We need a floor-standing six-axis robot arm for laser welding. The buyers are contract welders who run their cells day and night and pay for every repair, so any motor has to come off without taking the arm apart, and worn parts should be things they can order anywhere. Plan on 200 a year. It's a middle-priced machine: not the cheapest, but no luxury.

It carries 50 kg and reaches 2,038 mm from the swivel axis to the wrist centre, because the cells are laid out for that. The three main axes run at 150°/s, the three wrist axes at 250°/s. Tools pull with up to 100 N m on the forearm's roll and the bend, and 50 N m on the last axis. I want 160° each way on the swivel, 100° on the bend and 300° on roll and last axis, and it must come back to a point within 0.1 mm. The tool face is ISO 9409-1-80-6-M8. The first tool is a 9 kg laser head (30 mm spigot, four M8 on a 152 mm circle), and its 8 kg control box, 322 x 190 x 270 mm, rides on the arm. The box and the customer need 24 wires, a data lead and a 10 mm air line up there. Our present cabinet feeds it: 200 V three-phase, 3.5 kVA, one drive per axis. Welding dust and splashes mean IP54. It stands on a concrete floor within a 1 m square and weighs 1,200 kg at most with everything on it. With the power off it must hold its pose, and after a month's shutdown it must still know where it is.

We have milling, turning, grinding, gear cutting, sheet work, welding, painting and plating in house. Around us are foundries for iron and light metal, forges, die casters, extruders, plastics moulders, and the usual dealers in drives and bearings.

The designer's answer:

**1. What the loads ask**

The worst static case is the arm stretched out level. With estimated link masses, the shoulder carries (50 × 1.9 + 22 × 1.7 + 28 × 1.3 + 170 × 0.9 + 135 × 0.44) × 9.81 = 3,740 N m. The elbow, 0.87 further out, carries (50 × 1.03 + 22 × 0.83 + 28 × 0.43 + 170 × 0.03) × 9.81 = 850 N m. A kilogram on the forearm costs 13 N m at the shoulder, so mass belongs at or behind the elbow.

**2. Link lengths from the reach**

The shoulder sits 330 ahead of the swivel axis and 680 up. The lower arm is 870 long, the forearm axis lies 250 above the elbow, and the wrist centre is 800 ahead. Stretched out: 330 + 870 + √(800² + 250²) = 2,038 mm.

**3. A one-sided lower arm without a balancer**

- A parallel link would bring the 13 kg elbow motor down to the shoulder. That saves 13 × 9.81 × 0.87 = 111 N m, 3% of the load, and adds joints that wear.
- A balancer would relieve the shoulder, but a 5.5 kW motor on a 153:1 reducer already gives 35 × 153 × 0.8 = 4,280 N m. It would be one more thing to repair.

The lower arm is therefore one hollow iron box with 14 mm walls, bolted to the shoulder reducer's output on one side. The reducer's own bearings are the joint.

**4. A hollow swivel**

A motor on the swivel axis would need no gear pair, but it would block the way for a 40 mm harness and four motor leads. The reducer is hollow instead, with a sleeve of 123 bore through it. The motor stands 168 beside the axis and drives through 34 and 134 teeth. A 6011 bearing beside the pinion keeps most of the tooth force off the motor's shaft.

Fixed stops can't allow ±180°, so a loose dog on the base swings 22° each way before it blocks.

**5. Wrist motors behind the elbow**

A 1 kW motor is 130 square and 215 long. Two of them side by side take 260 and won't go into a wrist 233 wide. All three sit behind the elbow casing and drive concentric shafts through the forearm:

- the outer tube turns the roll reducer;
- the middle tube turns the bend reducer through a mitre pair;
- the inner bar reaches the last axis through mitre pairs and three spur gears in one arm of the fork.

The price is coupling: roll turns the bend and twist drives too, and the controller must compensate.

**6. Torque, axis by axis**

| Axis | Static need, N m | Rated / peak, N m | Reducer rating, N m |
|---|---|---|---|
| Swivel | 0 | 2,600 / 7,800 | 3,200 |
| Shoulder | 3,740 | 4,280 / 11,000 | 4,900 |
| Elbow | 850 | 1,700 / 5,000 | 3,100 |
| Roll | 100 | 300 / 800 | 320 |
| Bend | 100 | 300 / 800 | 320 |
| Twist | 50 | 120 / 240 | 125 |

Stretched out, the arm has about 750 kg m² round the swivel. 7,800 / 750 = 10.4 rad/s², so 150°/s takes 0.25 s, plus the turning head's and the rotor's share.

When the shoulder peaks, weight and inertia also press down with about 10 kN, 0.33 ahead of the swivel axis, so the base is tilted by 11,000 + 3,300 = 14,300 N m. The sixteen M12 that hold the swivel reducer then see up to 2 × 14,300 / (16 × 0.223) = 8.0 kN each. The far row of floor anchors sees 14,300 / (0.78 × 4) = 4.6 kN each.

Ten M10 hold the bend reducer's core: 10 × 24 kN × 0.12 × 46 mm = 1,320 N m, above the 930 N m of its brake.

**7. Iron up to the elbow, aluminium beyond**

Base, turning head, lower arm and elbow casing are ductile iron. Forearm, wrist body, fork and side cover are A356. At 200 a year sand patterns pay and die-casting tools don't. Weldments would need many plates and much welding round the cored rooms.

Casting asks for 1.2° of draft, even walls and machined pads. At shoulder and elbow, the reducer's seat and the motor's register are finished in one holding, in line within 0.04.

Warm aluminium lets go of a bearing, so screwed washers keep the forearm's rear bearing and the fork's bearings in place.

**8. Cables outside, in two free loops**

The 40 mm harness carries the four upper motors' leads, 24 user wires, the data lead and the air line. It crosses shoulder and elbow in loops of about 880 and 990. I estimate that they hold a bend radius of 120; this needs a test over the full ranges. Nothing electric passes through the wrist. The laser's fibre and hoses hang outside.

The way through the base is open to dust and splashes, and bare contacts there or behind the elbow's outlet would miss IP54. So the backs of all five sockets are potted once they are wired, in a soft resin that can be cut out for a repair. The battery's board is coated with the same resin when the six backup leads are in; the pack is sealed down to its plug, which has its own seal and stays free of resin, so that the battery can be changed; and the four joints of backup leads in the harness's sleeve sit in glue-lined shrink tube.

**Making**

- Sand-cast and machined: the eight castings above.
- Turned: shafts, spacers, sleeve, trunnion and tool flange in steel; bend cover and head adapter in 6061.
- Turned, hobbed, carburised and ground: ten kinds of gear in 16MnCr5. Tooth flanks are ground outside.
- Laser-cut, about half of them bent: brackets, plates, panel, top cover and tray in S235.
- Flame-cut: the 850 x 810 x 32 floor plate.
- Bought: six motors with brakes and absolute encoders, six cycloidal reducers, mitre gears, standard deep-groove bearings, seals, pins, buffers, plugs and clips.

**Assembly**

1. Anchor the floor plate; pin, level and bolt the base; add the cable sleeve.
2. Fit swivel reducer, centre gear, turning head and swivel motor.
3. Fit shoulder reducer, motor and lower arm.
4. Join elbow casing and reducer on the bench; bolt them to the arm; add the elbow motor.
5. Build the forearm with its shafts on the bench; fit it, then the wrist motors.
6. Fit wrist body, fork, bend drive, side gears, twist drive, covers and tool flange.
7. Lay in the harness whole; wire and pot its sockets; fit panel, battery, box and laser head.

**Service**

Each motor comes off with four screws and its plugs. Its brake leaves with it, so the arm must be propped first. An adjustable strut for shoulder and elbow, sized for twice the estimated 3,740 and 850 N m, must come with the robot, and its seats on the castings have to be worked out for any pose and a fall either way; before a wrist motor comes off, the tool must be propped or taken off. A gauge pin of 8 mm finds zero on the three main axes; the wrist has drilled marks, with a notched pointer on roll, which are coarser. So that taught welds still fit after a wrist motor change, a finer zero has to be worked out there. The encoder battery draws out behind a door, and is changed with the cabinet on, which keeps the encoders fed.

**Check against the brief**

- Payload 50 kg: met on static torque at every axis with the estimated masses; the shoulder is tightest, 3,740 of 4,280 N m, so the castings must be weighed.
- Reach 2,038 mm: met.
- Speeds: met in motor rpm, one axis at a time; roll is the tightest, 250/6 × 59 × 65/40 = 3,995 of 4,000. Lifting the stretched-out arm at 150°/s takes 3,740 × 2.62 / 0.8 = 12.2 kW at the motor, so full speed under full load is missed on the 3.5 kVA cabinet. Can the cabinet get a stronger supply, tested on this lift, or may such lifts run slower? With all three wrist axes at full speed in the worst sense, the twist motor needs 3,899 + 66 + 66 = 4,031 rpm against its 4,000, so the controller holds all three back by 1%.
- Tool moments: met, 300, 300 and 120 N m rated against 100, 100 and 50.
- Swivel 160°: met, 180°, of which a buffer on the dog may take 20° at most; how long the cables last in twist is to be tested. Bend 100°: met, 125° bare and about 117° where the laser head meets the forearm.
- Roll and last axis 300°: met bare, 360°. Missed with the laser head, whose hoses allow a quarter turn each way. Wound the same way, the two axes ask 2 × 300 = 600° of hoses and fibre, too much for a guide outside the wrist. How far must each turn with this head, so that a guide can be worked out and tested for it?
- Return within 0.1 mm: to be tested. The five meshes of the twist drive add about 1 arcmin at the flange.
- Tool face and laser head: met, six M8 on an 80 circle; the adapter has the head's 30 bore and four M8 on a 152 circle.
- Wires, data and air to the elbow: met, 24 poles, one data lead and a 10 mm tube.
- 3.5 kVA: missed in that lift, else to be tested on a real cycle; the motors add up to 14.4 kW and can't all run at full power for long.
- IP54: to be tested. It is meant for motors, reducers and plugs; the cable way through the base is open and drains under the foot. What is live in there is sealed piece by piece: four socket backs, the battery, its board and four joints, and at the elbow the fifth socket's back.
- 1 m square: met, 900 x 810 before the plugs. Angled ones that fit into the last 100 with their cables are still to be chosen.
- 1,200 kg: met by estimate, 1,038 kg with floor plate and laser head.
- Holding without power: met. The shoulder's brake holds 72 × 153 = 11,000 N m against 3,740, the elbow's 20 × 152 = 3,040 against 850, and each of the wrist's over 930 against 100 at most.
- Position after a month: to be tested; the encoders draw 0.3 mA × 720 h = 0.22 Ah, and the pack's capacity must be fixed to suit.
- Motor changes: met for the swivel, and for the wrist with the tool propped or taken off; missed at shoulder and elbow until their strut is worked out.
- Worn parts from any dealer: met for bearings, seals and circlips; missed for the spur gears and shafts, which no dealer stocks. Their drawings come with the robot, so that any gear or machine shop can make them. The harness is made for this robot too, and needs a wiring drawing; for motors and reducers, makers with dealers everywhere must be named.
- Running day and night: not shown; the life of reducers, bearings and gears has to be worked out on a real cycle.
- Price: not costed; this needs quotes for castings, motors and reducers.

Two weak spots remain. The stops bear peak torque and a run-on at teaching speed, not a crash at full speed, and the swivel's dog has no buffer. Stops and buffers, the dog's too, must be worked out and tested to catch the loaded arm at full speed. The twist brake slips only at 10 × 46/29 × 59 = 936 N m, so a hard knock on a parked tool goes into the small reducer and its keys. That motor needs a weaker brake: 50 / (46/29 × 59) = 0.53 N m already holds the tool.

**Open points**

The model below doesn't have these changes yet.

- Its release waits for stops, strut, hose guide, twist brake and wrist zero, for the choice of angled plugs, battery pack and makers, for the harness's wiring drawing, and for the tests and the sums on life and price.
- It also waits for the answers on the supply and on the laser head's turns.

design.py (build123d, millimetres) builds the pieces and their assembly, and ends with product, the parts list, where each made piece names the folder of its shop programs. Its other words: bodies: what moves as one, the first standing still; joins: how the copies of a body hold; joints: a tree, each at 0 in the pose drawn; couples: gears, screws, belts and cables; followers: pushed along until they touch; cables: drawn only; order: each copy with the way it comes from, and how far; show: about six seconds of the product at work; stands: false if it is held, hung or bolted down; mounted: what a wall, door or bench holds; pushed: stays until it is moved on; yearly: how many are made in a year; spec: the ratings, loads, sizes and flows of such a product; drives: what moves each axis; tools: tool points with their payload; tolerances: datums, sizes and fits that matter, by piece. Part 1 of 5:

FILE: design.py
"""Six-axis laser-welding robot: 50 kg payload, 2,038 mm reach, on its floor plate with a laser head.

Each link has its own frame: x forward, y toward the motor side, z up, with the lower arm upright and the
forearm level. Round pieces are built about z, which runs along the axis that they sit on.
"""
import functools
import math
from collections import defaultdict, namedtuple

from build123d import *


# ---------------------------------------------------------------- kinds of feature
# side: where the tool comes from; level: the face's coordinate; places are (y, z), (x, z) or (x, y).
Holes = namedtuple("Holes", "side level places d depth kind frame", defaults=["drill", Location()])  # drill, tap, port, ream, flat or mark
Seat = namedtuple("Seat", "side level centre steps cored", defaults=[0])  # steps: (diameter, level of its floor)
Keyway = namedtuple("Keyway", "key d middle")
Key = namedtuple("Key", "width height length sunk")
Gear = namedtuple("Gear", "module teeth start end eased", defaults=[0])  # eased: thinning beyond BACKLASH
Round = namedtuple("Round", "outside inside grooves", defaults=[(), ()])  # (radius, z) from end to end; grooves: (circlip, z of its lower flank)
Sheet = namedtuple("Sheet", "thickness corners holes bends windows tapped", defaults=[(), (), ()])  # bends: (x, angle)
Motor = namedtuple("Motor", "square length flange pilot circle bolt shaft reach key end_screw brake rotor plug")
Mitre = namedtuple("Mitre", "module teeth face mount hub bore key")
Clip = namedtuple("Clip", "bore span bundle")
Circlip = namedtuple("Circlip", "d groove thickness band lug")
Buffer = namedtuple("Buffer", "d height stud reach")
Pin = namedtuple("Pin", "d length seated play land tight", defaults=[0.02])  # play and land: of its free end; tight: the middle of its shank's p6


def polar(radius, angles, centre=(0, 0)):
    return [(centre[0] + radius * math.cos(math.radians(a)), centre[1] + radius * math.sin(math.radians(a))) for a in angles]


def circle_of(count, radius, first=0, centre=(0, 0)):
    return polar(radius, [first + 360 * k / count for k in range(count)], centre)


def four(u, v, centre=(0, 0)):
    return [(centre[0] + a * u, centre[1] + b * v) for a, b in ((1, 1), (-1, 1), (-1, -1), (1, -1))]


def stepped(start, *steps):
    """A turned outline from (diameter, z at which it ends)."""
    ends = [start, *(z for _, z in steps)]
    return tuple((d / 2, z) for k, (d, _) in enumerate(steps) for z in ends[k:k + 2])


def behind(holes):
    """Through holes, seen from where they come out."""
    out = -1 if holes.side[0] == "-" else 1
    return holes._replace(side=("-" if out > 0 else "+") + holes.side[1], level=holes.level - out * holes.depth)


# ---------------------------------------------------------------- axes
SHOULDER = (330, 680)
ARM_LENGTH, ELBOW_OFFSET, FOREARM_LENGTH, FLANGE_OFFSET = 870, 250, 800, 175
POSE = {"swivel": -34, "shoulder": 10, "elbow": 22.5, "roll": -56, "bend": 10, "twist": 8}
RANGE = {"swivel": (-180, 180), "shoulder": (-90, 135), "elbow": (-180, 80), "roll": (-360, 360), "bend": (-125, 125), "twist": (-360, 360)}
RATIO = {"swivel": -36, "shoulder": 153, "elbow": -152, "roll": -59, "bend": 70, "twist": -59}  # reducers

# ---------------------------------------------------------------- shop sizes
DRAFT, LEAD_IN, K_FACTOR = 1.2, 0.5, 0.38
# Edges that a hand meets: each piece's RIMS (side and level of milled faces) and open MOUTHS are chamfered; large sheet is brushed
EDGE_BREAK, BRUSHED_EDGE = 0.5, 0.3
# Each tooth is thinned by this share of its module; the twist's five meshes then add up to 1 arcmin at the flange.
# The flanks go out after hardening to be ground to ISO 1328 grade 6; they are hobbed to their finished size here
BACKLASH = 0.02
PLAY, LARGE_PLAY, PRESS, JOURNAL = 0.04, 0.1, 0.02, 0.01  # on the diameter: spigots, large spigots, hubs, ball bearings
SLIDE = 0.01  # a bearing ring that is pushed home by hand, or floats
CORD, GROOVE = 2, (2.6, 1.6)  # O-rings: squeezed 20%, their groove (width, depth) filled to 76%
PITCH = {3: 0.5, 4: 0.7, 5: 0.8, 6: 1, 8: 1.25, 10: 1.5, 12: 1.75, 16: 2, 20: 2.5}
CLEAR = {3: 3.4, 4: 4.5, 5: 5.5, 6: 6.6, 8: 9, 10: 11, 12: 13.5, 16: 17.5, 20: 22}
CAP_HEAD = {3: (5.5, 2.5), 4: (7, 3), 5: (8.5, 4), 6: (10, 5), 8: (13, 6), 10: (16, 8), 12: (18, 10), 16: (24, 14), 20: (30, 17)}
PAINTED_SCREWS = ("M12x55", "M12x45", "M12x60", "M16x60", "M16x80", "M10x35", "M8x40", "M6x30", "M6x25", "M6x20", "M5x16")  # sprayed with the robot
KEY_3, KEY_4, KEY_6 = Key(3, 3, 10, 1.8), Key(4, 4, 14, 2.5), Key(6, 4, 14, 2.5)  # DIN 6885; the low form on tubes
# ISO 15: bore, outside, width and corner radius. The flat of each shoulder reaches two radii or more from the seat.
BEARING = {"6002": (15, 32, 9, 0.3), "6006": (30, 55, 13, 1), "6010": (50, 80, 16, 1), "6011": (55, 90, 18, 1.1), "6200": (10, 30, 9, 0.6),
           "6201": (12, 32, 10, 0.6), "6202": (15, 35, 11, 0.6), "6812": (60, 78, 10, 0.3), "6901": (12, 24, 6, 0.3)}
CIRCLIP = {"Shaft circlip 10": Circlip(10, 9.6, 1, 1.8, 3.3), "Shaft circlip 12": Circlip(12, 11.5, 1, 1.8, 3.3),
           "Shaft circlip 30": Circlip(30, 28.6, 1.5, 3.5, 5),  # DIN 471
           "Bore circlip 24": Circlip(24, 25.2, 1.2, 2.6, 4.4), "Bore circlip 30": Circlip(30, 31.4, 1.2, 3, 4.8),  # DIN 472
           "Bore circlip 35": Circlip(35, 37, 1.5, 3.4, 5.4), "Bore circlip 55": Circlip(55, 58, 2, 5, 6.8)}
END_PLAY = 0.1  # of a circlip in its groove, and of a pair of bearings in their bore
SHIM, SHIMS = 1, {10: 16, 17: 24, 28: 40, 45: 55}  # DIN 988 packs, picked at assembly: nominal thickness; bore and outside
WASHER = {8: (16, 8.4, 1.6), 10: (20, 10.5, 2)}  # ISO 7089, 300 HV
SHAFT_WASHER = {8: (28, 9, 3), 12: (44, 13.5, 4)}  # DIN 440
# Beside a spigot or a round pin, a diamond pin sets only the turn, and takes up the error of the holes' distance
PIN_6, PIN_8, FLANGE_PIN, FOOT_PIN = Pin(6, 16, 9, 0.016, 1), Pin(8, 20, 10, 0.02, 2), Pin(8, 24, 14, 0.02, 2), Pin(20, 60, 25, 0.05, 2.5, 0.03)
# Grease ports are tapped M10 x 1; taper plugs and fittings (DIN 158) seal in the thread, so the skin round them stays as cast
PORT, PORT_PITCH, PORT_THREAD, PLUG_DEPTH = 10, 1, 11, 7
# Zero: a gauge pin drops through two reamed holes on each main axis; on the wrist's axes drilled marks line up
ZERO_PIN, ZERO_MARK = 8, (3, 2, "mark")
# Notched plates show the home of shoulder, elbow and roll at a glance
MARK_SCREW, MARK_THREAD, MARK_REACH = (3, 8), (3, 7, "tap"), 8
MARK_PLATE = Sheet(2, [(-14, -7, 1), (14, -7, 1), (14, -1.5), (12.5, 0), (14, 1.5), (14, 7, 1), (-14, 7, 1)], [(x, 0, CLEAR[3]) for x in (-MARK_REACH, MARK_REACH)])
ROLL_POINTER = Sheet(2, [(-6, -11, 2), (47, -11, 1), (47, -1.5), (45.5, 0), (47, 1.5), (47, 11, 1), (-6, 11, 2)], [(0, y, CLEAR[3]) for y in (-6, 6)])


def mark_holes(level, centre, angle):
    """For a mark plate whose notch looks that way."""
    return Holes("+Y", level, circle_of(2, MARK_REACH, angle, centre), *MARK_THREAD)


# ---------------------------------------------------------------- motors
POWER_PLUG, LARGE_PLUG, ENCODER_PLUG = (28, 36, 44), (40, 48, 52), (16, 22, 34)  # thread, outside, length
SWIVEL_MOTOR = Motor(180, 222, 20, 114.3, 200, 12, 35, 79, Key(10, 8, 60, 5), 12, 76, 100, LARGE_PLUG)
SHOULDER_MOTOR = SWIVEL_MOTOR._replace(length=304)
ELBOW_MOTOR = Motor(130, 213, 12, 110, 145, 8, 28, 60, Key(8, 7, 40, 4), 10, 54, 76, POWER_PLUG)
WRIST_MOTOR = Motor(130, 215, 12, 110, 145, 8, 22, 40, Key(6, 6, 25, 3.5), 8, 60, 64, POWER_PLUG)
MOTOR_PILOT, MOTOR_SHOULDER, ENCODER_D, ENCODER_LENGTH = 5, 8, 88, 40
SWIVEL_PAD, SHOULDER_PAD, ELBOW_PAD, WRIST_PAD = (184, 22), (192, 22), (132, 24), (132, 14)  # square, corner


def motor_bolts(motor, centre=(0, 0)):
    return circle_of(4, motor.circle / 2, 45, centre)


# ---------------------------------------------------------------- stops
# A lug on the lower arm meets a solid buffer end on, just past the range. The buffer and its cast block bear the motor's peak
# torque and a run-on at teaching speed; at full speed the controller's limits stop the axis
OVERRUN, SHOULDER_BUFFER, ELBOW_BUFFER = 1.5, Buffer(50, 40, 10, 14), Buffer(40, 30, 8, 12)
SHOULDER_LUG, SHOULDER_LUG_TOP = (0, 66, 170, 268), -62  # across, then outward from the axis
ELBOW_LUG, ELBOW_LUG_TOP, ELBOW_LUG_ANGLE = (-20, 20, 169, 211), -96, 125


def buffer_seat(lug_frame, side, face, root, level, radius, buffer, draft=0):
    """The stud's hole in a block whose face leans back from its root."""
    frame = lug_frame * Pos(face, root, radius) * Rot(0, 0, side * draft) * Pos(0, level - root) * Rot(0, -90 * side, 0)
    return Holes("+Z", 0, [(0, 0)], buffer.stud, buffer.reach + 3, "tap", frame)


# ---------------------------------------------------------------- floor plate and base
PLATE, PLATE_CORNER = (850, 810, 32), 15
PLATE_BREAK = 1  # takes the dross and the sharp edge off the flame cut
ANCHORS = four(395, 378) + four(395, 225) + four(133, 378) + [(395, 0)]
FOOT_LENGTH, FOOT_WIDTH, FOOT_HEIGHT, FOOT_CORNER, FOOT_RELIEF, SCALLOP_X, SCALLOP_R = 680, 500, 40, 32, 8, 288, 235
FOOT_BOLTS = four(250, 160) + four(210, 210)
FOOT_PINS = [(230, -185), (-230, 185)]
LEVELLING = four(310, 220) + four(260, 220) + four(285, 190)
BASE_PARTING, BASE_TOP, DECK, DECK_UNDER = 10, 195, 175, 148
DRUM = [(0, 20), (262, 20), (262, FOOT_HEIGHT), (247, FOOT_HEIGHT, 14), (243.5, BASE_TOP - 4, 4), (237, BASE_TOP - 4, 3), (233, BASE_TOP),
        (196, BASE_TOP), (194, DECK - 4, 6), (96, DECK - 4, 3), (94, DECK), (0, DECK)]
DRUM_ROOM = [(0, -1), (230, -1), (228, 120, 20), (190, DECK_UNDER, 12), (72, DECK_UNDER), (72, BASE_TOP), (0, BASE_TOP)]
BASE_RIBS = (22.5, 67.5, 112.5, -22.5, -67.5, -112.5)
HOUSING_END, HOUSING_HALF, HOUSING_TOP, HOUSING_FLANGE = -447, 123, 288, (21, 144)
HOUSING_MOUTH = (-98, 98, 32, 266)
DOG_PIVOT, DOG_SEAT, DOG_STOPS, DOG_SPIGOT = (-395, 0), 298, 320, 24
SWIVEL_ZERO, SWIVEL_DRAIN = (-270, -40), (-100, 100)
SWIVEL_BOLTS, SLEEVE_BOLTS = circle_of(16, 223, 11.25), circle_of(6, 83, 30)
PANEL_BOLTS = [(y, z) for y in (-110, 110) for z in (23, 149, 275)]
SWIVEL_SPIGOT, SLEEVE_SPIGOT = 400, 150
PLATE_SPARES = Holes("+Z", 0, four(328, 378), 20, PLATE[2], "tap")
PLATE_CUTS = [Holes("+Z", 0, ANCHORS, 18, PLATE[2]), PLATE_SPARES, Holes("+Z", 0, FOOT_BOLTS, 20, PLATE[2], "tap"),
              Holes("+Z", 0, FOOT_PINS, 20, PLATE[2], "ream")]
BASE_CLAMPS = Holes("+Z", FOOT_HEIGHT, four(305, 158), 9, FOOT_HEIGHT - FOOT_RELIEF)  # drain the feet's hollows, and take the fixture's screws
BASE_PINS, BASE_ZERO = Holes("+Z", FOOT_HEIGHT, FOOT_PINS, 20, FOOT_HEIGHT, "ream"), Holes("+Z", HOUSING_TOP, [SWIVEL_ZERO], ZERO_PIN, 14, "ream")
HOUSING_SPARES = Holes("-X", HOUSING_END, [(y, z) for y in (-131, 131) for z in (23, 127, 171, 275)], 6, 9, "tap")
BASE_CUTS = [BASE_CLAMPS, Seat("+Z", BASE_TOP, (0, 0), [(SWIVEL_SPIGOT, 185)], 390), Seat("+Z", DECK, (0, 0), [(SLEEVE_SPIGOT, DECK_UNDER - 1)], 144),
             Holes("+Z", BASE_TOP, SWIVEL_BOLTS, 12, 25, "tap"), Holes("+Z", DECK, SLEEVE_BOLTS, 6, 15, "tap"),
             Holes("+Z", FOOT_HEIGHT, FOOT_BOLTS, 39, 1, "flat"), Holes("+Z", FOOT_HEIGHT, FOOT_BOLTS, 22, FOOT_HEIGHT),
             BASE_PINS, Holes("+Z", FOOT_HEIGHT, LEVELLING, 20, FOOT_HEIGHT, "tap"),
             Seat("+Z", DOG_SEAT, DOG_PIVOT, [(DOG_SPIGOT, HOUSING_TOP)]), Holes("+Z", HOUSING_TOP, [DOG_PIVOT], 12, HOUSING_TOP - HOUSING_MOUTH[3], "tap"),
             BASE_ZERO, Holes("-Z", DECK_UNDER, [SWIVEL_DRAIN], PORT, DECK - DECK_UNDER, "port"),
             Holes("-X", HOUSING_END, PANEL_BOLTS, 6, 12, "tap"), HOUSING_SPARES]
BASE_RIMS, BASE_MOUTHS = [("+Z", DOG_SEAT)], [BASE_CLAMPS, BASE_PINS, BASE_ZERO, HOUSING_SPARES]
SLEEVE_FLANGE = Round(stepped(DECK - 12, (SLEEVE_SPIGOT - LARGE_PLAY, DECK), (182, DECK + 8)), stepped(DECK - 12, (132, DECK + 8)))
SLEEVE = Round(stepped(DECK - 12, (132 + 4 * PRESS, DECK + 8), (135, 384)), stepped(DECK - 12, (123, 384)))
SLEEVE_HOLES = Holes("+Z", DECK + 8, SLEEVE_BOLTS, CLEAR[6], 8)
DOG = Sheet(15, [(-28, -28, 24), (30, -28, 20), (140, -14, 12), (140, 14, 12), (30, 28, 20), (-28, 28, 24)], [(0, 0, DOG_SPIGOT + 0.3)])
DOG_BUSH = Round(stepped(0, (44, 4), (DOG_SPIGOT - PLAY, 30)), stepped(0, (13, 30)))
# Shielded robot cables: these power leads hold four cores of 10, 6 and 2.5 mm2 and a brake pair
SHOULDER_LEAD, SWIVEL_LEAD, ELBOW_LEAD, ENCODER_LEAD = 21, 17, 14, 8
BACKUP_LEAD, MEDIA_LEAD, AIR_TUBE = 3, 8, 10
# Pipe clips DIN 1593, each on a slit rubber liner
HARNESS_CLIP, BUNDLE_CLIP = Clip(50, 72, 40), Clip(46, 65, SHOULDER_LEAD + SWIVEL_LEAD)
LEAD_CLIP, LARGE_LEAD_CLIP = Clip(31, 55, SWIVEL_LEAD + ENCODER_LEAD), Clip(36, 55, SHOULDER_LEAD + ENCODER_LEAD)
CLIP_FOOT, CLIP_PINCH = 3, 0.5

# connector panel, in (y, z)
POWER_SOCKET, SIGNAL_SOCKET, USER_SOCKET = (56, 108, 40, 80), (38, 92, 24, 56), (40, 40, 26, 26)  # flange and cut-out
SOCKET_BOLTS = {POWER_SOCKET: four(20, 47), SIGNAL_SOCKET: [(0, 39), (0, -39)], USER_SOCKET: four(15, 15)}
POWER_AT, ENCODER_AT, MEDIA_AT, USER_AT, DOOR_AT, EARTH_AT = (0, 141), (-69, 162), (74, 222), (-59, 240), (64, 124), (-70, 60)
AIR_AT, DRAIN_AT, AIR_THREAD, UNION_HEIGHT, ELBOW_MOUTH = (31, 217), (-14, 217), 16, 16, (26, 18)
BOARD, BOARD_AT, BOARD_BOLTS, STANDOFF = (84, 44, 1.6), (96, 0), four(37, 17), 8
DOOR_BOLTS, BATTERY, BATTERY_AT, BATTERY_BOLTS = four(21, 40), (26, 52, 16), (34, 0), [(0, 31), (0, -31)]
CARRIER_BOLTS, CABLE_BRACKET_BOLTS = [(-5, 22), (-5, -22)], four(22, 7, (0, 49))


def socket_taps(socket, at):
    return [(at[0] + u, at[1] + v, 4) for u, v in SOCKET_BOLTS[socket]]


PANEL = Sheet(4, [(*p, 4) for p in four(120, 137, (0, 149))],
              [(*p, CLEAR[6]) for p in PANEL_BOLTS + CABLE_BRACKET_BOLTS] + [(*p, AIR_THREAD + 0.5) for p in (AIR_AT, DRAIN_AT)] + [(*USER_AT, USER_SOCKET[2])],
              windows=[(*POWER_AT, *POWER_SOCKET[2:]), (*ENCODER_AT, *SIGNAL_SOCKET[2:]), (*MEDIA_AT, *SIGNAL_SOCKET[2:]), (*DOOR_AT, 30, 78)],
              tapped=socket_taps(POWER_SOCKET, POWER_AT) + socket_taps(SIGNAL_SOCKET, ENCODER_AT) + socket_taps(SIGNAL_SOCKET, MEDIA_AT)
              + socket_taps(USER_SOCKET, USER_AT) + [(DOOR_AT[0] + u, DOOR_AT[1] + v, 4) for u, v in DOOR_BOLTS] + [(*EARTH_AT, 6)])
DOOR = Sheet(4, [(*p, 4) for p in four(28, 47)], [(*p, CLEAR[4]) for p in DOOR_BOLTS], tapped=[(*p, 4) for p in CARRIER_BOLTS])
# Pack and board ride edge on behind the door, and come out with it like a drawer
CARRIER = Sheet(3, [(-13, -37, 2), (142, -37, 8), (142, 37, 8), (-13, 37, 2)],
                [(*p, CLEAR[4]) for p in CARRIER_BOLTS] + [(BOARD_AT[0] + u, BOARD_AT[1] + v, 4.2) for u, v in BOARD_BOLTS], [(10, 90)],
                tapped=[(BATTERY_AT[0] + u, BATTERY_AT[1] + v, 4) for u, v in BATTERY_BOLTS])
# A shelf behind the panel clamps all that passes the swivel, so no twist reaches a socket
BASE_CLIP, BUNDLE_CLIP_AT = (220, -12), (272, 40)
CABLE_BRACKET = Sheet(6, [(34, -35, 4), (180, -35), (202, -60, 6), (236, -60, 6), (288, -6, 6), (288, 83, 6), (252, 83, 6), (180, 35), (34, 35, 4)], bends=[(76, 90)], holes=[],
                      tapped=[(z, y, 6) for y, z in CABLE_BRACKET_BOLTS]
                      + [(*p, 6) for clip, at in ((HARNESS_CLIP, BASE_CLIP), (BUNDLE_CLIP, BUNDLE_CLIP_AT)) for p in polar(clip.span / 2, (90, 270), at)])

# ---------------------------------------------------------------- swivel and turning head
SWIVEL_BOLT_SEAT, TABLE_UNDER, TABLE_RIM, TABLE_TOP, TABLE_FLAT = 228, 320, 335, 378, 287
TABLE = [(248, -240, 14), (248, -140, 60), (262, -100, 40), (300, -84, 14), (300, 70, 14), (262, 100, 40), (248, 140, 60), (248, 240, 14),
         (163, 240, 25), (85, TABLE_FLAT, 200), (-85, TABLE_FLAT, 200), (-163, 240, 25), (-241, 240, 14), (-252, 70, 60), (-294, 10, 60),
         (-284, -90, 250), (-241, -163, 25), (-241, -240, 14), (-163, -240, 25), (-85, -290, 250), (85, -290, 250), (163, -240, 25)]
SWIVEL_CASE = stepped(187, (SWIVEL_SPIGOT - LARGE_PLAY, BASE_TOP), (466, 248), (448, 275), (420, 310))
CARRIER_PILOT, GEAR_PILOT = 300, 152
TABLE_BOLTS = polar(174, (45, 135, 150, 165, 184, 199, 218, 240, 256, 271, 286, 301))
LEG_BOLTS, LEG_BOLT_SEAT = polar(174, (33, -2, -14, -26)), TABLE_TOP - 2  # they close the circle under the leg
CENTRE_GEAR, SWIVEL_PINION = Gear(2, 134, 334, 354, 0.01), Gear(2, 34, 128, 150, 0.01)  # they run free with their centres 0.16 too close
CENTRE_GEAR_BOLTS = circle_of(6, 89)
CENTRE_GEAR_BLANK = Round(stepped(CENTRE_GEAR.start, (272, CENTRE_GEAR.end)), stepped(CENTRE_GEAR.start, (GEAR_PILOT, 344), (230, CENTRE_GEAR.end)))
CENTRE_GEAR_HOLES = Holes("+Z", 344, CENTRE_GEAR_BOLTS, CLEAR[8], 10)
PINION_BEARING = 98
SWIVEL_PINION_BLANK = Round(stepped(MOTOR_SHOULDER, (53.5, PINION_BEARING), (55 + JOURNAL, 116), (62, SWIVEL_PINION.start), (72, SWIVEL_PINION.end)),
                            stepped(MOTOR_SHOULDER, (SWIVEL_MOTOR.shaft, SWIVEL_MOTOR.reach + 1), (46, SWIVEL_PINION.end)))
SWIVEL_MOTOR_AT, SWIVEL_SEAT = (0, CENTRE_GEAR.teeth + SWIVEL_PINION.teeth), 483
NECK_BORE, NECK_STEP, NECK_BOSS = 96, SWIVEL_SEAT - PINION_BEARING + 1, (SWIVEL_MOTOR_AT[1] + 70, 425)
SEAT_NECK = [(0, 370), (76, 370), (76, TABLE_TOP), (64, TABLE_TOP, 11), (64, 450, 8), (84, 462), (0, 462)]
RING_FACE, RING_R, RIM_R, RECESS_R, RECESS_FLOOR, LEG_BACK, STOP_BLOCK_TOP = -50, 225, 172, 150, -12, -95, -119
RIM_SLOPE = (28, 0.2, 0.17)  # the rim's height over the shoulder axis, and its rise rearward and downward
LEG = [(158, 852, 171), (158, TABLE_RIM + 1, 12), (312, TABLE_RIM + 1, 30), (502, 626, 170), (502, 852, 171)]
LEG_POCKET = [(232, 385, 22), (312, 385, 30), (392, 520, 8), (310, 505, 120), (232, 535, 12)]
BACK_LEG = [(110, TABLE_RIM + 1, 10), (310, TABLE_RIM + 1, 30), (378, 440, 10), (365, 560), (200, 620), (110, 618, 10)]
BACK_POCKET = [(160, 392, 20), (310, 392, 25), (352, 455, 10), (348, 490, 8), (250, 505, 100), (160, 580, 10)]
LEG_ROOM = [(128, TABLE_TOP + 1, 12), (210, TABLE_TOP + 1, 12), (210, 520, 12), (165, 600, 12), (128, 590, 12)]
WEB = [(84, 360), (200, 360), (200, 745), (168, 745), (140, 630, 110), (84, 585, 20)]
LEG_BLEND = [(70, 370), (175, 370), (175, TABLE_TOP), (106, TABLE_TOP, 30), (84, 490), (70, 490)]
GUARD_WALL = [(-92, 370), (140, 370), (140, 620), (108, 620), (35, 512, 130), (-92, 498, 10)]
RING_HOLES = polar(205, (-45, -30, -15, 0, 15, 30, 45, 60, 95, 110, 125, 140, 155, 170), SHOULDER)
SHOULDER_ZERO, HEAD_MARK = (22, 203), mark_holes(-10, (SHOULDER[0] + 48, 874), 90)
SHOULDER_STOPS = [(end + side * OVERRUN, side, face + side * SHOULDER_BUFFER.height) for end, side, face in zip(RANGE["shoulder"], (-1, 1), SHOULDER_LUG)]
SHOULDER_SEATS = [buffer_seat(Pos(SHOULDER[0], 0, SHOULDER[1]) * Rot(0, angle, 0), side, face, -30, -91, 198, SHOULDER_BUFFER, DRAFT) for angle, side, face in SHOULDER_STOPS]

# the shoulder and elbow reducer: z = 0 is its mounting face, +z toward the motor
MAIN_SPIGOT, MAIN_FLANGE, MAIN_GRIP, MAIN_FACE, MAIN_PILOT, MOTOR_STAND = 284, 330, 28, -75, 100, 50
MAIN_BOLTS = circle_of(16, 153, 11.25)
MAIN_INPUT, DRAW_SEAT = 56, 8  # the input gear, and how far its draw bolt's seat lies from the motor shaft's end
CLUSTERS = [p for a in (90, 210, 330) for p in polar(112, (a - 30, a - 15, a, a + 15, a + 30)) + polar(86, (a - 10, a + 10))]

TABLE_CLIP, LEAD_CLIP_AT, LEAD_BRACKET_AT, OUTRIGGER_BOLTS = (-195, -165), (165, 187), (145, 205), four(20, 13, (0, -222))
LEAD_BRACKET_BOLTS = polar(LARGE_LEAD_CLIP.span / 2, (90, 270), LEAD_CLIP_AT)
LEAD_PLATE_AT = (-187, 110)
LEAD_PLATE = Sheet(4, [(*p, 4) for p in four(56, 21)], [(x, 0, CLEAR[6]) for reach in (47, LEAD_CLIP.span / 2) for x in (-reach, reach)])
# Grease goes into the swivel at the motor's neck and leaves by the base's deck; the plug in the table lets the air out.
HEAD_PLUGS = [Holes("+Y", RECESS_FLOOR + 5, polar(122, (90, 270), SHOULDER), PORT, 26, "port"), Holes("+Z", TABLE_TOP, [(-100, 62)], PORT, 19, "port"),
              Holes("+Y", NECK_BOSS[0], [(0, NECK_BOSS[1])], PORT, 24, "port")]
LEG_HOLES, LEG_SEATS = Holes("-Z", TABLE_UNDER, LEG_BOLTS, 18.5, 62), Holes("+Z", LEG_BOLT_SEAT + 7, LEG_BOLTS, 26, 7, "flat")
HEAD_CLAMPS = [Holes("+Z", TABLE_TOP, [(-236, 72), (225, 190), (225, -190), (-226, -120)], 8.5, TABLE_TOP - TABLE_RIM), Holes("+Y", -20, RING_HOLES, 9, 27)]
# The registers of the shoulder's and elbow's motors run right through, and are finished in one holding with their reducers' seats;
# both are too wide for the boring head, and are jig-ground
SHOULDER_BORE = Seat("-Y", RING_FACE, SHOULDER, [(MAIN_SPIGOT, RING_FACE + 14)], 276)
SHOULDER_REGISTER = Seat("+Y", 0, SHOULDER, [(SHOULDER_MOTOR.pilot, RING_FACE + 17)], 106)
TABLE_POCKETS, TABLE_EYE = Holes("+Z", TABLE_TOP, TABLE_BOLTS, 26, 18, "flat"), Holes("-Z", TABLE_RIM, [(0, 266)], 22, TABLE_TOP - TABLE_RIM)
SWIVEL_MOTOR_HOLES = Holes("+Z", SWIVEL_SEAT, motor_bolts(SWIVEL_MOTOR, SWIVEL_MOTOR_AT), 12, 25, "tap")
SHIPPING_HOLES = Holes("+Z", TABLE_TOP, four(132, 229) + [(-222, 134), (-264, 0)], 20, TABLE_TOP - TABLE_RIM, "tap")
HEAD_ZEROS = [Holes("+Z", TABLE_TOP, [SWIVEL_ZERO], ZERO_PIN, TABLE_TOP - TABLE_RIM, "ream"),
              Holes("+Y", -10, [(SHOULDER[0] + SHOULDER_ZERO[0], SHOULDER[1] + SHOULDER_ZERO[1])], ZERO_PIN, 37, "ream")]
HEAD_CUTS = [*HEAD_CLAMPS, Seat("-Z", TABLE_UNDER, (0, 0), [(CARRIER_PILOT, 327)], 284), Seat("-Z", 360, (0, 0), [(160, 372), (140, TABLE_TOP + 1)], 132),
             Seat("+Z", SWIVEL_SEAT, SWIVEL_MOTOR_AT, [(SWIVEL_MOTOR.pilot, SWIVEL_SEAT - 7)], NECK_BORE),
             Seat("+Z", NECK_STEP, SWIVEL_MOTOR_AT, [(90 + SLIDE, NECK_STEP - 20)], 84), LEG_HOLES, LEG_SEATS,
             SHOULDER_BORE, SHOULDER_REGISTER,
             TABLE_POCKETS, Holes("+Z", TABLE_TOP - 18, TABLE_BOLTS, CLEAR[16], 40),
             SWIVEL_MOTOR_HOLES, SHIPPING_HOLES, TABLE_EYE,
             Holes("+Z", TABLE_TOP, OUTRIGGER_BOLTS + polar(HARNESS_CLIP.span / 2, (0, 180), TABLE_CLIP) + LEAD_BRACKET_BOLTS
                   + [(LEAD_PLATE_AT[0], LEAD_PLATE_AT[1] + x) for x, _, _ in LEAD_PLATE.holes], 6, 14, "tap"),
             *HEAD_ZEROS, Holes("-Y", RING_FACE, [(SHOULDER[0] + u, SHOULDER[1] + v) for u, v in MAIN_BOLTS], 12, 20, "tap"),
             *SHOULDER_SEATS, Holes("+Y", 0, motor_bolts(SHOULDER_MOTOR, SHOULDER), 12, 23, "tap"), *HEAD_PLUGS, HEAD_MARK]
HEAD_RIMS = [("-Z", TABLE_UNDER), ("+Z", SWIVEL_SEAT), ("+Y", SHOULDER_REGISTER.level)]
HEAD_MOUTHS = [TABLE_POCKETS, *(end for holes in (*HEAD_CLAMPS, SHIPPING_HOLES, TABLE_EYE, *HEAD_ZEROS) for end in (holes, behind(holes)))]
# The shoulder's loop starts at this clip; the shelf in front of it keeps the loop above the swivel's stop dog
OUTRIGGER_CLIP = (108, -15)
OUTRIGGER = Sheet(6, [(0, -35, 4), (180, -35), (180, -85, 4), (232, -85, 8), (232, 100, 20), (146, 100, 4), (146, 200, 20), (80, 200, 20), (80, 35, 20), (0, 35, 4)],
                  [(*p, CLEAR[6]) for p in four(13, 20, (24, 0))], [(166, 90)], tapped=[(*p, 6) for p in polar(HARNESS_CLIP.span / 2, (0, 180), OUTRIGGER_CLIP)])
LEAD_BRACKET = Sheet(4, [(0, -50, 8), (178, -50, 6), (178, 50, 6), (-22, 50, 8), (-22, 6, 6), (0, -6, 6)],
                     [(LEAD_BRACKET_AT[1] - y, x - LEAD_BRACKET_AT[0], CLEAR[6]) for x, y in LEAD_BRACKET_BOLTS], [(62, 90)])

# ---------------------------------------------------------------- lower arm
ARM_END_R, ARM_HALF, ARM_PARTING, ARM_BACK, ARM_WALL = 168, 108, -200, -305, 14
ARM_FACES = (RING_FACE + MAIN_FACE, -160)
ARM_FLARES = (245, 665)
ARM_SIDE = [(-130, -200), (-130, 262, 150), (-172, 445, 150), (-172, 1070), (-238, 1070), (-238, 830, 80), (ARM_BACK, 725, 80),
            (ARM_BACK, 215, 80), (-228, 35, 80), (-228, -200)]
ARM_ROOM = [(-144, 152, 14), (-144, 260, 150), (-186, 443, 150), (-186, 715, 14), (ARM_BACK + ARM_WALL, 715, 14), (ARM_BACK + ARM_WALL, 220, 60), (-262, 152, 14)]
ARM_FLOORS, ARM_OPENINGS, ARM_OPENING_D = (-168, -203), (320, 580), 84
GUIDE_CLAMPS = (340, 447)
CLAMP_PLATE = Sheet(10, [(-75, -28, 8), (75, -28, 8), (75, 77, 8), (-75, 77, 8)], [(-45, 60, CLEAR[6]), (45, 60, CLEAR[6])],
                    tapped=[(-HARNESS_CLIP.span / 2, 0, 6), (HARNESS_CLIP.span / 2, 0, 6)])
ELBOW_ZERO, = polar(174, [-100])
ARM_BOLTS = [Holes("-Y", ARM_FLOORS[0] + 2, CLUSTERS, CLEAR[12], 41), Holes("-Y", ARM_FLOORS[1] + 2, [(-u, ARM_LENGTH - v) for u, v in CLUSTERS], CLEAR[12], 41)]
ARM_PLUGS = [Holes("-Y", ARM_FLOORS[0], [(0, -38)], PORT, 40, "port"), Holes("-Y", ARM_FLOORS[1], [(0, ARM_LENGTH + 38)], PORT, 40, "port")]
ARM_CLAMPS = Holes("-Y", ARM_BACK, [(x, z) for z in ARM_OPENINGS for x in (-16, 16)], 8.5, ARM_WALL)  # take the fixture's screws
ARM_MARKS = [mark_holes(SHOULDER_LUG_TOP, (48, 234), -90), mark_holes(-172, (0, 702), 90)]
ARM_PAD_HOLES = Holes("+Y", -169, four(11, 14, (20, 655)), 6, 10, "tap")
ARM_ZEROS = [Holes("+Y", SHOULDER_LUG_TOP, [SHOULDER_ZERO], ZERO_PIN, 14, "ream"),
             Holes("+Y", -172, [(ELBOW_ZERO[0], ARM_LENGTH + ELBOW_ZERO[1])], ZERO_PIN, ARM_WALL + 1, "ream")]
ARM_CUTS = [ARM_CLAMPS, *ARM_MARKS, *(Seat("+Y", y, (0, z), [(MAIN_PILOT, y - 6)]) for y, z in zip(ARM_FACES, (0, ARM_LENGTH))),
            *(Holes("-Y", h.level - 2, h.places, 21, 2, "flat") for h in ARM_BOLTS), *ARM_BOLTS, *ARM_PLUGS,
            Holes("-Y", ARM_BACK, [(u, z + v) for z in GUIDE_CLAMPS for u, v, _ in CLAMP_PLATE.holes], 6, ARM_WALL, "tap"), ARM_PAD_HOLES, *ARM_ZEROS]
ARM_RIMS, ARM_MOUTHS = [("+Y", y) for y in ARM_FACES], [ARM_CLAMPS, ARM_PAD_HOLES, *ARM_ZEROS]

# ---------------------------------------------------------------- elbow casing
CASING_FACE, CASING_FRONT, CASING_R, CASING_TOP, CASING_SIDES = ARM_FACES[1] - MAIN_FACE, 145, 128, 403, (-142, 152)
FOREARM_AXIS, FOREARM_SPIGOT = (0, ELBOW_OFFSET), 150
WRIST_MOTORS = {"roll": (63, 84), "bend": (84, -63), "twist": (-75, 0)}  # from the forearm's axis
WRIST_MOTOR_AT = [(y, ELBOW_OFFSET + z) for y, z in WRIST_MOTORS.values()]
CASING_DISC = [(0, CASING_FACE), (166, CASING_FACE), (166, -58, 6), (138, -45, 20), (0, -45)]
SHROUD = [(-140, -140, 139), (140, -140, 139), (140, 30, 200), (118, 110, 40), (132, 190), (0, 190), (0, 114), (-140, 114, 100)]
SHROUD_SIDE = [(-62, -150), (42, -150), (100, 60, 80), (100, 200), (-62, 200)]
SHROUD_ROOM = [(-200, -120), (120, -120, 119), (120, 88, 80), (-200, 88)]
TOP_POCKET, TOP_POCKET_ENDS = (-52, 56, 320, CASING_TOP - 21, 12), (24, 114)  # cores the top pad out to an even wall
FOREARM_BOLTS, FOREARM_PIN = circle_of(12, 108, 15), (108, 0)
COVER_POSTS, HARNESS_BRACKET_BOLTS = four(42, 62, (80, 4)), four(22, 45, (85, 255))
JUNCTION, JUNCTION_HEIGHT, JUNCTION_BOLTS = (56, 104, -50, 42), 42, [(111, -28), (111, 28)]
TRAY_BOLTS, OUTLET_BOLTS = four(30, 22, (80, 280)), [(62, 165), (62, 200)]
CASING_EARS = [(-108, 348), (-88, 362), (143, 345), (143, 372)]
ELBOW_STOPS = [(ELBOW_LUG_ANGLE - end + side * OVERRUN, side, side * (ELBOW_LUG[1] + ELBOW_BUFFER.height)) for end, side in zip(RANGE["elbow"], (1, -1))]
ELBOW_SEATS = [buffer_seat(Rot(0, angle, 0), side, face, CASING_FACE, -118, 190, ELBOW_BUFFER) for angle, side, face in ELBOW_STOPS]
CASING_PLUGS = [Holes("+Y", -45, polar(100, (0, 180, 270)), PORT, 23, "port"), Holes("+Z", CASING_TOP, [(70, 63)], PORT, 21, "port"),
                Holes("-X", 0, [(-35, 165)], PORT, 23, "port")]
CASING_CLAMPS = [Holes("+Y", -58, polar(188, (-81, -104)), 8.5, 24), Holes("-X", 2, CASING_EARS, 8.5, 18)]  # for the fixture
ELBOW_BORE = Seat("-Y", CASING_FACE, (0, 0), [(MAIN_SPIGOT, CASING_FACE + 14)], 276)
ELBOW_REGISTER = Seat("+Y", CASING_FACE + MOTOR_STAND, (0, 0), [(ELBOW_MOTOR.pilot, CASING_FACE + 17)], 102)
CASING_MARK, CASING_ZERO = mark_holes(-66, (0, -182), -90), Holes("-Y", CASING_FACE + 3, [ELBOW_ZERO], ZERO_PIN, 24, "ream")
CASING_CUTS = [*CASING_CLAMPS, CASING_MARK, ELBOW_BORE, ELBOW_REGISTER,
               Seat("+X", CASING_FRONT, FOREARM_AXIS, [(FOREARM_SPIGOT, 117)], 142),
               *(Seat("-X", 0, at, [(WRIST_MOTOR.pilot, 7)], 102) for at in WRIST_MOTOR_AT),
               Holes("-Y", CASING_FACE, MAIN_BOLTS, 12, 20, "tap"), Holes("+Y", CASING_FACE + MOTOR_STAND, motor_bolts(ELBOW_MOTOR), 8, 16, "tap"),
               Holes("+X", CASING_FRONT, [(u, ELBOW_OFFSET + v) for u, v in FOREARM_BOLTS], 10, 20, "tap"),
               Holes("-X", 0, [p for at in WRIST_MOTOR_AT for p in motor_bolts(WRIST_MOTOR, at)], 8, 15, "tap"),
               Holes("+Z", CASING_TOP, COVER_POSTS + JUNCTION_BOLTS, 6, 11, "tap"), Holes("-Y", CASING_SIDES[0], HARNESS_BRACKET_BOLTS, 8, 15, "tap"),
               Holes("+Y", CASING_SIDES[1], TRAY_BOLTS, 8, 15, "tap"), Holes("+Y", CASING_SIDES[1], OUTLET_BOLTS, 6, 11, "tap"),
               Holes("+X", CASING_FRONT, [(FOREARM_PIN[0], ELBOW_OFFSET)], 8, 10, "ream"), CASING_ZERO, *ELBOW_SEATS, *CASING_PLUGS]
CASING_RIMS = [("-Y", CASING_FACE), ("-X", 0), ("+X", CASING_FRONT)]
CASING_MOUTHS = [end for holes in (*CASING_CLAMPS, CASING_ZERO) for end in (holes, behind(holes))]
POST = Round(stepped(0, (14, 43)), stepped(0, (CLEAR[6], 43)))
TOP_COVER = Sheet(3, [(*p, 6) for p in four(72, 80, (75, 4))], [(*p, CLEAR[6]) for p in COVER_POSTS])
ELBOW_CLIP, ELBOW_CLIP_LEAN = (567, 290), 25  # the end of the elbow's loop
HARNESS_BRACKET = Sheet(6, [(48, 195, 8), (140, 195), (220, 230), (600, 230, 25), (604, 158, 8), (626, 138, 10), (660, 160, 10),
                            (616, 336, 12), (540, 305, 20), (220, 305), (140, 315), (48, 315, 8)],
                        [(*p, CLEAR[8]) for p in HARNESS_BRACKET_BOLTS], [(292, 90), (511, 90)],
                        tapped=[(*p, 6) for p in circle_of(2, HARNESS_CLIP.span / 2, ELBOW_CLIP_LEAN, ELBOW_CLIP)])
OUTLET_BRACKET = Sheet(4, [(0, 135, 5), (108, 135, 5), (108, 220, 5), (0, 220, 5)],
                       [(14, z, CLEAR[6]) for _, z in OUTLET_BOLTS] + [(84, 196, USER_SOCKET[2]), (84, 155, AIR_THREAD + 0.5)], [(52, 90)],
                       tapped=socket_taps(USER_SOCKET, (84, 196)))
BOX, BOX_BOLTS = (322, 190, 270), four(130, 60)
BOX_GLANDS = {"conduit": (28, -6, -20), "fibre": (15, -26, 25), "flow": (10, -6, -62), "return": (10, 39, -62)}
SUPPLY_GLAND, GLAND_HEIGHT = (-75, 45), 22
REAR_GLANDS = {"air": (-50, 60), "media": (0, 60), "spare": (50, 60)}
TRAY = Sheet(4, [(0, 20, 8), (60, 135), (347, 135, 10), (347, -187, 10), (60, -187), (0, -160, 8)],
             [(320 - z, -x, CLEAR[8]) for x, z in TRAY_BOLTS] + [(212 + v, u - 26, CLEAR[6]) for u, v in BOX_BOLTS],
             [(88, 90), (306, -90)], tapped=[(333, 85, 6), (333, -140, 6)])

# ---------------------------------------------------------------- forearm: z is the distance from the wrist motors' face
FOREARM_END, FOREARM_FLANGE, ROLL_SPIGOT = 560, 163, 124
FOREARM_REAR, SPIGOT_R, FOREARM_FLANGE_R, BELL_R = 128, (FOREARM_SPIGOT - LARGE_PLAY) / 2, 125, 85
FOREARM = [(0, FOREARM_REAR), (SPIGOT_R - 1, FOREARM_REAR), (SPIGOT_R, FOREARM_REAR + 1), (SPIGOT_R, CASING_FRONT),
           (FOREARM_FLANGE_R - EDGE_BREAK, CASING_FRONT), (FOREARM_FLANGE_R, CASING_FRONT + EDGE_BREAK),
           (FOREARM_FLANGE_R, FOREARM_FLANGE - EDGE_BREAK), (FOREARM_FLANGE_R - EDGE_BREAK, FOREARM_FLANGE), (84, FOREARM_FLANGE)]
# A warm aluminium seat lets go of its bearing, so large washers or a spacer keep the outer ring in
KEEPER, FOREARM_KEEPERS = (15, 5.3, 1.2), circle_of(3, 45.5, 90)
FOREARM_SKIN = [(84, 168), (77.5, 172, 8), (60, 238, 3), (63, 241, 2), (63, 284, 2), (57, 287, 3), (57, 394, 3), (62, 397, 2), (62, 434, 2),
                (57, 437, 3), (57, 472, 20), (BELL_R, 516, 20), (BELL_R, FOREARM_END - EDGE_BREAK), (BELL_R - EDGE_BREAK, FOREARM_END)]
ROLL_SEAL = (523, 532)  # a web with a lip seal keeps the roll reducer's grease out of the hollow
FOREARM_ROOM = [(0, 120), (33, 120), (33, 166), (44, 185), (44, 386, 10), (49, 398, 10), (49, 433, 10), (44, 445, 10),  # an even wall under the front band
                (44, 480), (56, 514, 4), (37, 518), (37, ROLL_SEAL[1]), (58, ROLL_SEAL[1], 3), (58, 570), (0, 570)]
FOREARM_BORES = [stepped(128, (80 - JOURNAL, 144), (72, 172)), stepped(548, (ROLL_SPIGOT, FOREARM_END)), stepped(ROLL_SEAL[0], (80, ROLL_SEAL[1]))]
FOREARM_LUGS = ((232, 78), (443, 70))  # z, height
ROLL_CASE_BOLTS, ROLL_OUTPUT_BOLTS = circle_of(16, 73, 11.25), circle_of(8, 54, 22.5)
FOREARM_PLUGS = [Holes(side, level, [(0, 541)], PORT, 31, "port") for side, level in (("+Y", 87), ("-Y", -87))]
POINTER_PAD, POINTER_AT = Pos(91, 0, 0) * Rot(0, 0, -2), (-11.5, 549)  # the pad's lower half, with its draft
POINTER_HOLES = Holes("+X", 0, [(POINTER_AT[0] + y, POINTER_AT[1]) for _, y, _ in ROLL_POINTER.holes], *MARK_THREAD, POINTER_PAD)
FOREARM_CUTS = [*FOREARM_PLUGS, Holes("-Z", CASING_FRONT, [FOREARM_PIN], 8, FOREARM_FLANGE - CASING_FRONT, "ream"), POINTER_HOLES,
                Holes("-Z", CASING_FRONT, FOREARM_BOLTS, CLEAR[10], FOREARM_FLANGE - CASING_FRONT), Holes("+Z", FOREARM_END, ROLL_CASE_BOLTS, 6, 14, "tap"),
                Holes("-Z", FOREARM_REAR, FOREARM_KEEPERS, 5, 11, "tap"), *(Holes("+Y", top, [(-28, z), (28, z)], 6, 10, "tap") for z, top in FOREARM_LUGS)]

# the three wrist drives
PINION = {"roll": Gear(2, 40, 87, 105), "bend": Gear(2, 45, 51, 69), "twist": Gear(2, 29, 29, 47)}
WHEEL = {"roll": Gear(2, 65, 88, 104), "bend": Gear(2, 60, 52, 68), "twist": Gear(2, 46, 30, 46)}
PINION_BLANK = {axis: Round(stepped(MOTOR_SHOULDER, (40, g.start), (g.module * (g.teeth + 2), g.end)), stepped(MOTOR_SHOULDER, (22, 41), (30, g.end)))
                for axis, g in PINION.items()}
WHEEL_BLANK = {"roll": Round(stepped(88, (134, 104), (68, 124), (58, 128)), stepped(88, (55 + SLIDE, 102.5), (48, 128))),
               "bend": Round(stepped(52, (124, 68), (46, 84), (37, 88)), stepped(52, (32 + SLIDE, 63.5), (28, 88))),
               "twist": Round(stepped(30, (96, 46), (18, 52)), stepped(30, (12, 52)))}
# The roll shaft is located by its 6010; its front end floats in the reducer's input as the forearm warms
ROLL_SHAFT = Round(stepped(104, (48 + 2 * PRESS, 128), (50 + JOURNAL, 144), (56, 518), (50 - PLAY, 546), (48 - SLIDE, 590)), stepped(104, (40, 590)))
ROLL_SEAL_TRACK = (ROLL_SEAL[0] - 2, ROLL_SEAL[1] + 4)  # hardened and plunge-ground under the lip, to DIN 3760
# The two inner shafts are located at the wrist, beside their mitre gears, and float in their rear bearings. The bend shaft's 6006 lies in the
# spacer tube, the twist shaft's 6901 in the bend shaft's nose: each against a shoulder, behind a shim pack and a circlip in the same bore
BEND_BEARING, TWIST_BEARING, BEND_NOSE = (688, 701), (764, 770), 774.5

BEND_SHAFT = Round(stepped(64, (28 + 2 * PRESS, 88), (30 + JOURNAL, 101), (36, BEND_BEARING[0]), (30 + JOURNAL, 743), (28 + 2 * PRESS, 762), (27.6, BEND_NOSE)),
                   stepped(64, (20, TWIST_BEARING[0]), (24 - JOURNAL, BEND_NOSE)),
                   [("Shaft circlip 30", BEND_BEARING[1] - END_PLAY), ("Bore circlip 24", TWIST_BEARING[1] + SHIM - END_PLAY)])
MITRE_SPACER = Round(*(stepped(BEND_BEARING[1] + CIRCLIP["Shaft circlip 30"].thickness, (d, 745 - SHIM)) for d in (38, 30 + LARGE_PLAY)))
# The twist wheel shares the light fit of the 6201, which passes over its seat, so a circlip keeps it on
TWIST_SHAFT = Round(stepped(27, (12 + JOURNAL, 62), (17, 758), (15, TWIST_BEARING[0]), (12 + JOURNAL, TWIST_BEARING[1] - 0.2), (10 + PRESS, 789)),
                    grooves=[("Shaft circlip 12", WHEEL["twist"].start - CIRCLIP["Shaft circlip 12"].thickness - END_PLAY)])
TWIST_SPACER = Round(*(stepped(TWIST_BEARING[1], (d, 775 - SHIM)) for d in (15, 10.2)))
ROLL_KEYS = [Keyway(KEY_6, 48, 116), Keyway(KEY_6, 48, 568)]
BEND_KEYS = [Keyway(KEY_6, 28, 75), Keyway(KEY_6, 28, 753)]
TWIST_KEYS = [Keyway(KEY_3, 12, 39), Keyway(KEY_3, 10, 782)]

# ---------------------------------------------------------------- wrist: its origin is the wrist centre
WRIST_BACK, WRIST_FLANGE, WRIST_PILOT, ROLL_OUTPUT_D, ROLL_FACE = -182, -157, 90, 126, 597
SPACER_D, WRIST_CORE = 63, 68
WRIST_BOLTS, WRIST_PIN = polar(70, (20, 60, 95, 160, -20, -60, -95, -160)), polar(70, [127])
ROLL_FLANGE = Round(stepped(594, (156, 618), (WRIST_PILOT - PLAY, 622)), stepped(594, (ROLL_OUTPUT_D, ROLL_FACE), (56, 602), (SPACER_D, 622)))
SPACER = Round(stepped(602, (SPACER_D + 3 * PRESS, 709)), stepped(602, (48, BEND_BEARING[0]), (55 + SLIDE, 709)),
               [("Bore circlip 55", BEND_BEARING[1] + SHIM - END_PLAY)])
ROLL_FLANGE_CUTS = [Holes("+Z", 618, ROLL_OUTPUT_BOLTS, 14, 9, "flat"), Holes("+Z", 609, ROLL_OUTPUT_BOLTS, CLEAR[8], 12),
                    Holes("+Z", 618, WRIST_PIN, PIN_6.d, PIN_6.seated, "ream"), Holes("+Z", 618, WRIST_BOLTS, 8, 24, "tap")]
NECK = [(-160, -50), (-40, -50), (-40, 39), (-112, 39, 20), (-128, 50, 20), (-160, 50)]
NECK_HALF, GEAR_BOX, WRIST_DISC = 40, (-72, 46, 48), (85, -52, -30)
WRIST_SIDE, BEND_CORE_D, BEND_CORE_FACE, TRUNNION_SPIGOT = 40, 120, -49, 41
# Ten M10 at 24 kN hold the bend reducer's core with 1,320 N m (friction 0.12), against 800 of peak and 930 of the brake; a pin sets its turn
BEND_CORE_ANGLES, BEND_CORE_SEAT, BEND_CORE_PIN = [side * angle for side in (1, -1) for angle in range(20, 141, 30)], 90, (-46, 0)
BEND_CORE_BOLTS, BEND_CASE_BOLTS, TRUNNION_BOLTS = polar(46, BEND_CORE_ANGLES), circle_of(12, 86, 15), polar(24.5, (60, 120, 240, 300))
WRIST_PLUG = Holes("+Z", GEAR_BOX[2] + 3, [(-5, 14), (-33, -12)], PORT, 28, "port")
WRIST_MARKS = [Holes("+Y", 91, [(-174, POINTER_AT[0])], *ZERO_MARK), Holes("+Z", WRIST_DISC[0], [(0, -46)], *ZERO_MARK)]
WRIST_CLAMPS = Holes("+Y", WRIST_DISC[2], polar(74, (50, 130, 230, 310)), 6.6, WRIST_DISC[2] - WRIST_DISC[1])  # take the fixture's screws
WRIST_CUTS = [WRIST_CLAMPS, Seat("-X", WRIST_BACK, (0, 0), [(WRIST_PILOT, WRIST_BACK + 5)], WRIST_CORE), Seat("-X", -116, (0, 0), [(SPACER_D + 2, -89)], 54),
              Seat("-Y", WRIST_DISC[1], (0, 0), [(BEND_CORE_D, BEND_CORE_FACE), (62, -14)], 54), Seat("+Y", WRIST_SIDE, (0, 0), [(TRUNNION_SPIGOT, 22)]),
              Holes("-X", WRIST_BACK, WRIST_BOLTS, CLEAR[8], 25), Holes("+X", WRIST_FLANGE, WRIST_BOLTS, 18, 2, "flat"),
              Holes("-Y", BEND_CORE_FACE, BEND_CORE_BOLTS, 10, 21.5, "tap"), Holes("-Y", BEND_CORE_FACE, [BEND_CORE_PIN], PIN_8.d, PIN_8.seated, "ream"),
              Holes("+Y", WRIST_SIDE, TRUNNION_BOLTS, 4, 10.5, "tap"),
              Holes("-X", WRIST_BACK, WRIST_PIN, 6, 10, "ream"), WRIST_PLUG, *WRIST_MARKS]
WRIST_RIMS, WRIST_MOUTHS = [("-X", WRIST_BACK)], [WRIST_CLAMPS]
LARGE_MITRE, SMALL_MITRE = Mitre(2, 28, 10, 55, 42, 28, KEY_6), Mitre(1.5, 18, 6, 25, 20, 10, KEY_3)
SIDE_SHOULDER = 30  # the bore under each pair of 6202; the small mitre gear, 29.1 across, goes in through it
CROSS_SHAFT = Round(stepped(36, (28 + 2 * PRESS, LARGE_MITRE.mount + SHIM), (34, 60), (20 + PRESS, 116), (15 + JOURNAL, 125)))
CROSS_KEYS = [Keyway(KEY_6, 28, 45.5), Keyway(KEY_6, 20, 78)]
TRUNNION = Round(stepped(27, (TRUNNION_SPIGOT - PLAY, WRIST_SIDE), (65 - PLAY, 47.5), (60 - SLIDE, 61.5)), stepped(27, (SIDE_SHOULDER, 30 - END_PLAY), (35 + SLIDE, 61.5)),
                 [("Bore circlip 35", 58 - END_PLAY)])
TRUNNION_HOLES = [Holes("+Z", 61.5, TRUNNION_BOLTS, 8, 5.5, "flat"), Holes("+Z", 56, TRUNNION_BOLTS, CLEAR[4], 16)]
SIDE_SHAFT = Round(stepped(11, (10 + PRESS, SMALL_MITRE.mount + SHIM), (15 + JOURNAL, 41), (19, 47), (15 + JOURNAL, 58), (12 + PRESS, 78)))
SIDE_KEYS = [Keyway(KEY_3, 10, 18), Keyway(KEY_4, 12, 68)]
SIDE_GEAR, IDLER = Gear(1.5, 22, 66, 78), Gear(1.5, 44, 66, 78)
SIDE_GEAR_BLANK = Round(stepped(58, (21, 66), (36, 78)), stepped(58, (12, 78)))
IDLER_BLANK = Round(stepped(63, (38, 66), (69, 78)), stepped(63, (30 - JOURNAL, 76), (26, 78)), [("Bore circlip 30", 65.8)])
IDLER_PIN = Round(stepped(44, (10 + 2 * PRESS, 60), (14, 67), (10 - SLIDE, 79)), grooves=[("Shaft circlip 10", 76)])
IDLER_X = SIDE_GEAR.module * (SIDE_GEAR.teeth + IDLER.teeth) / 2
SIDE_X = 2 * IDLER_X
INPUT_SHAFT = Round(stepped(110, (10 + PRESS, SIDE_X + SMALL_MITRE.mount + SHIM), (14, 127), (10 + PRESS, 141)))
INPUT_KEYS = [Keyway(KEY_3, 10, 117), Keyway(KEY_3, 10, 134)]
FORK_FRONT, FORK_RING, FORK_ARM, FORK_FLOOR, BEND_CASE_D, TWIST_SPIGOT = 125, (95, -92, -72), (42, 85), 60, 156, 96
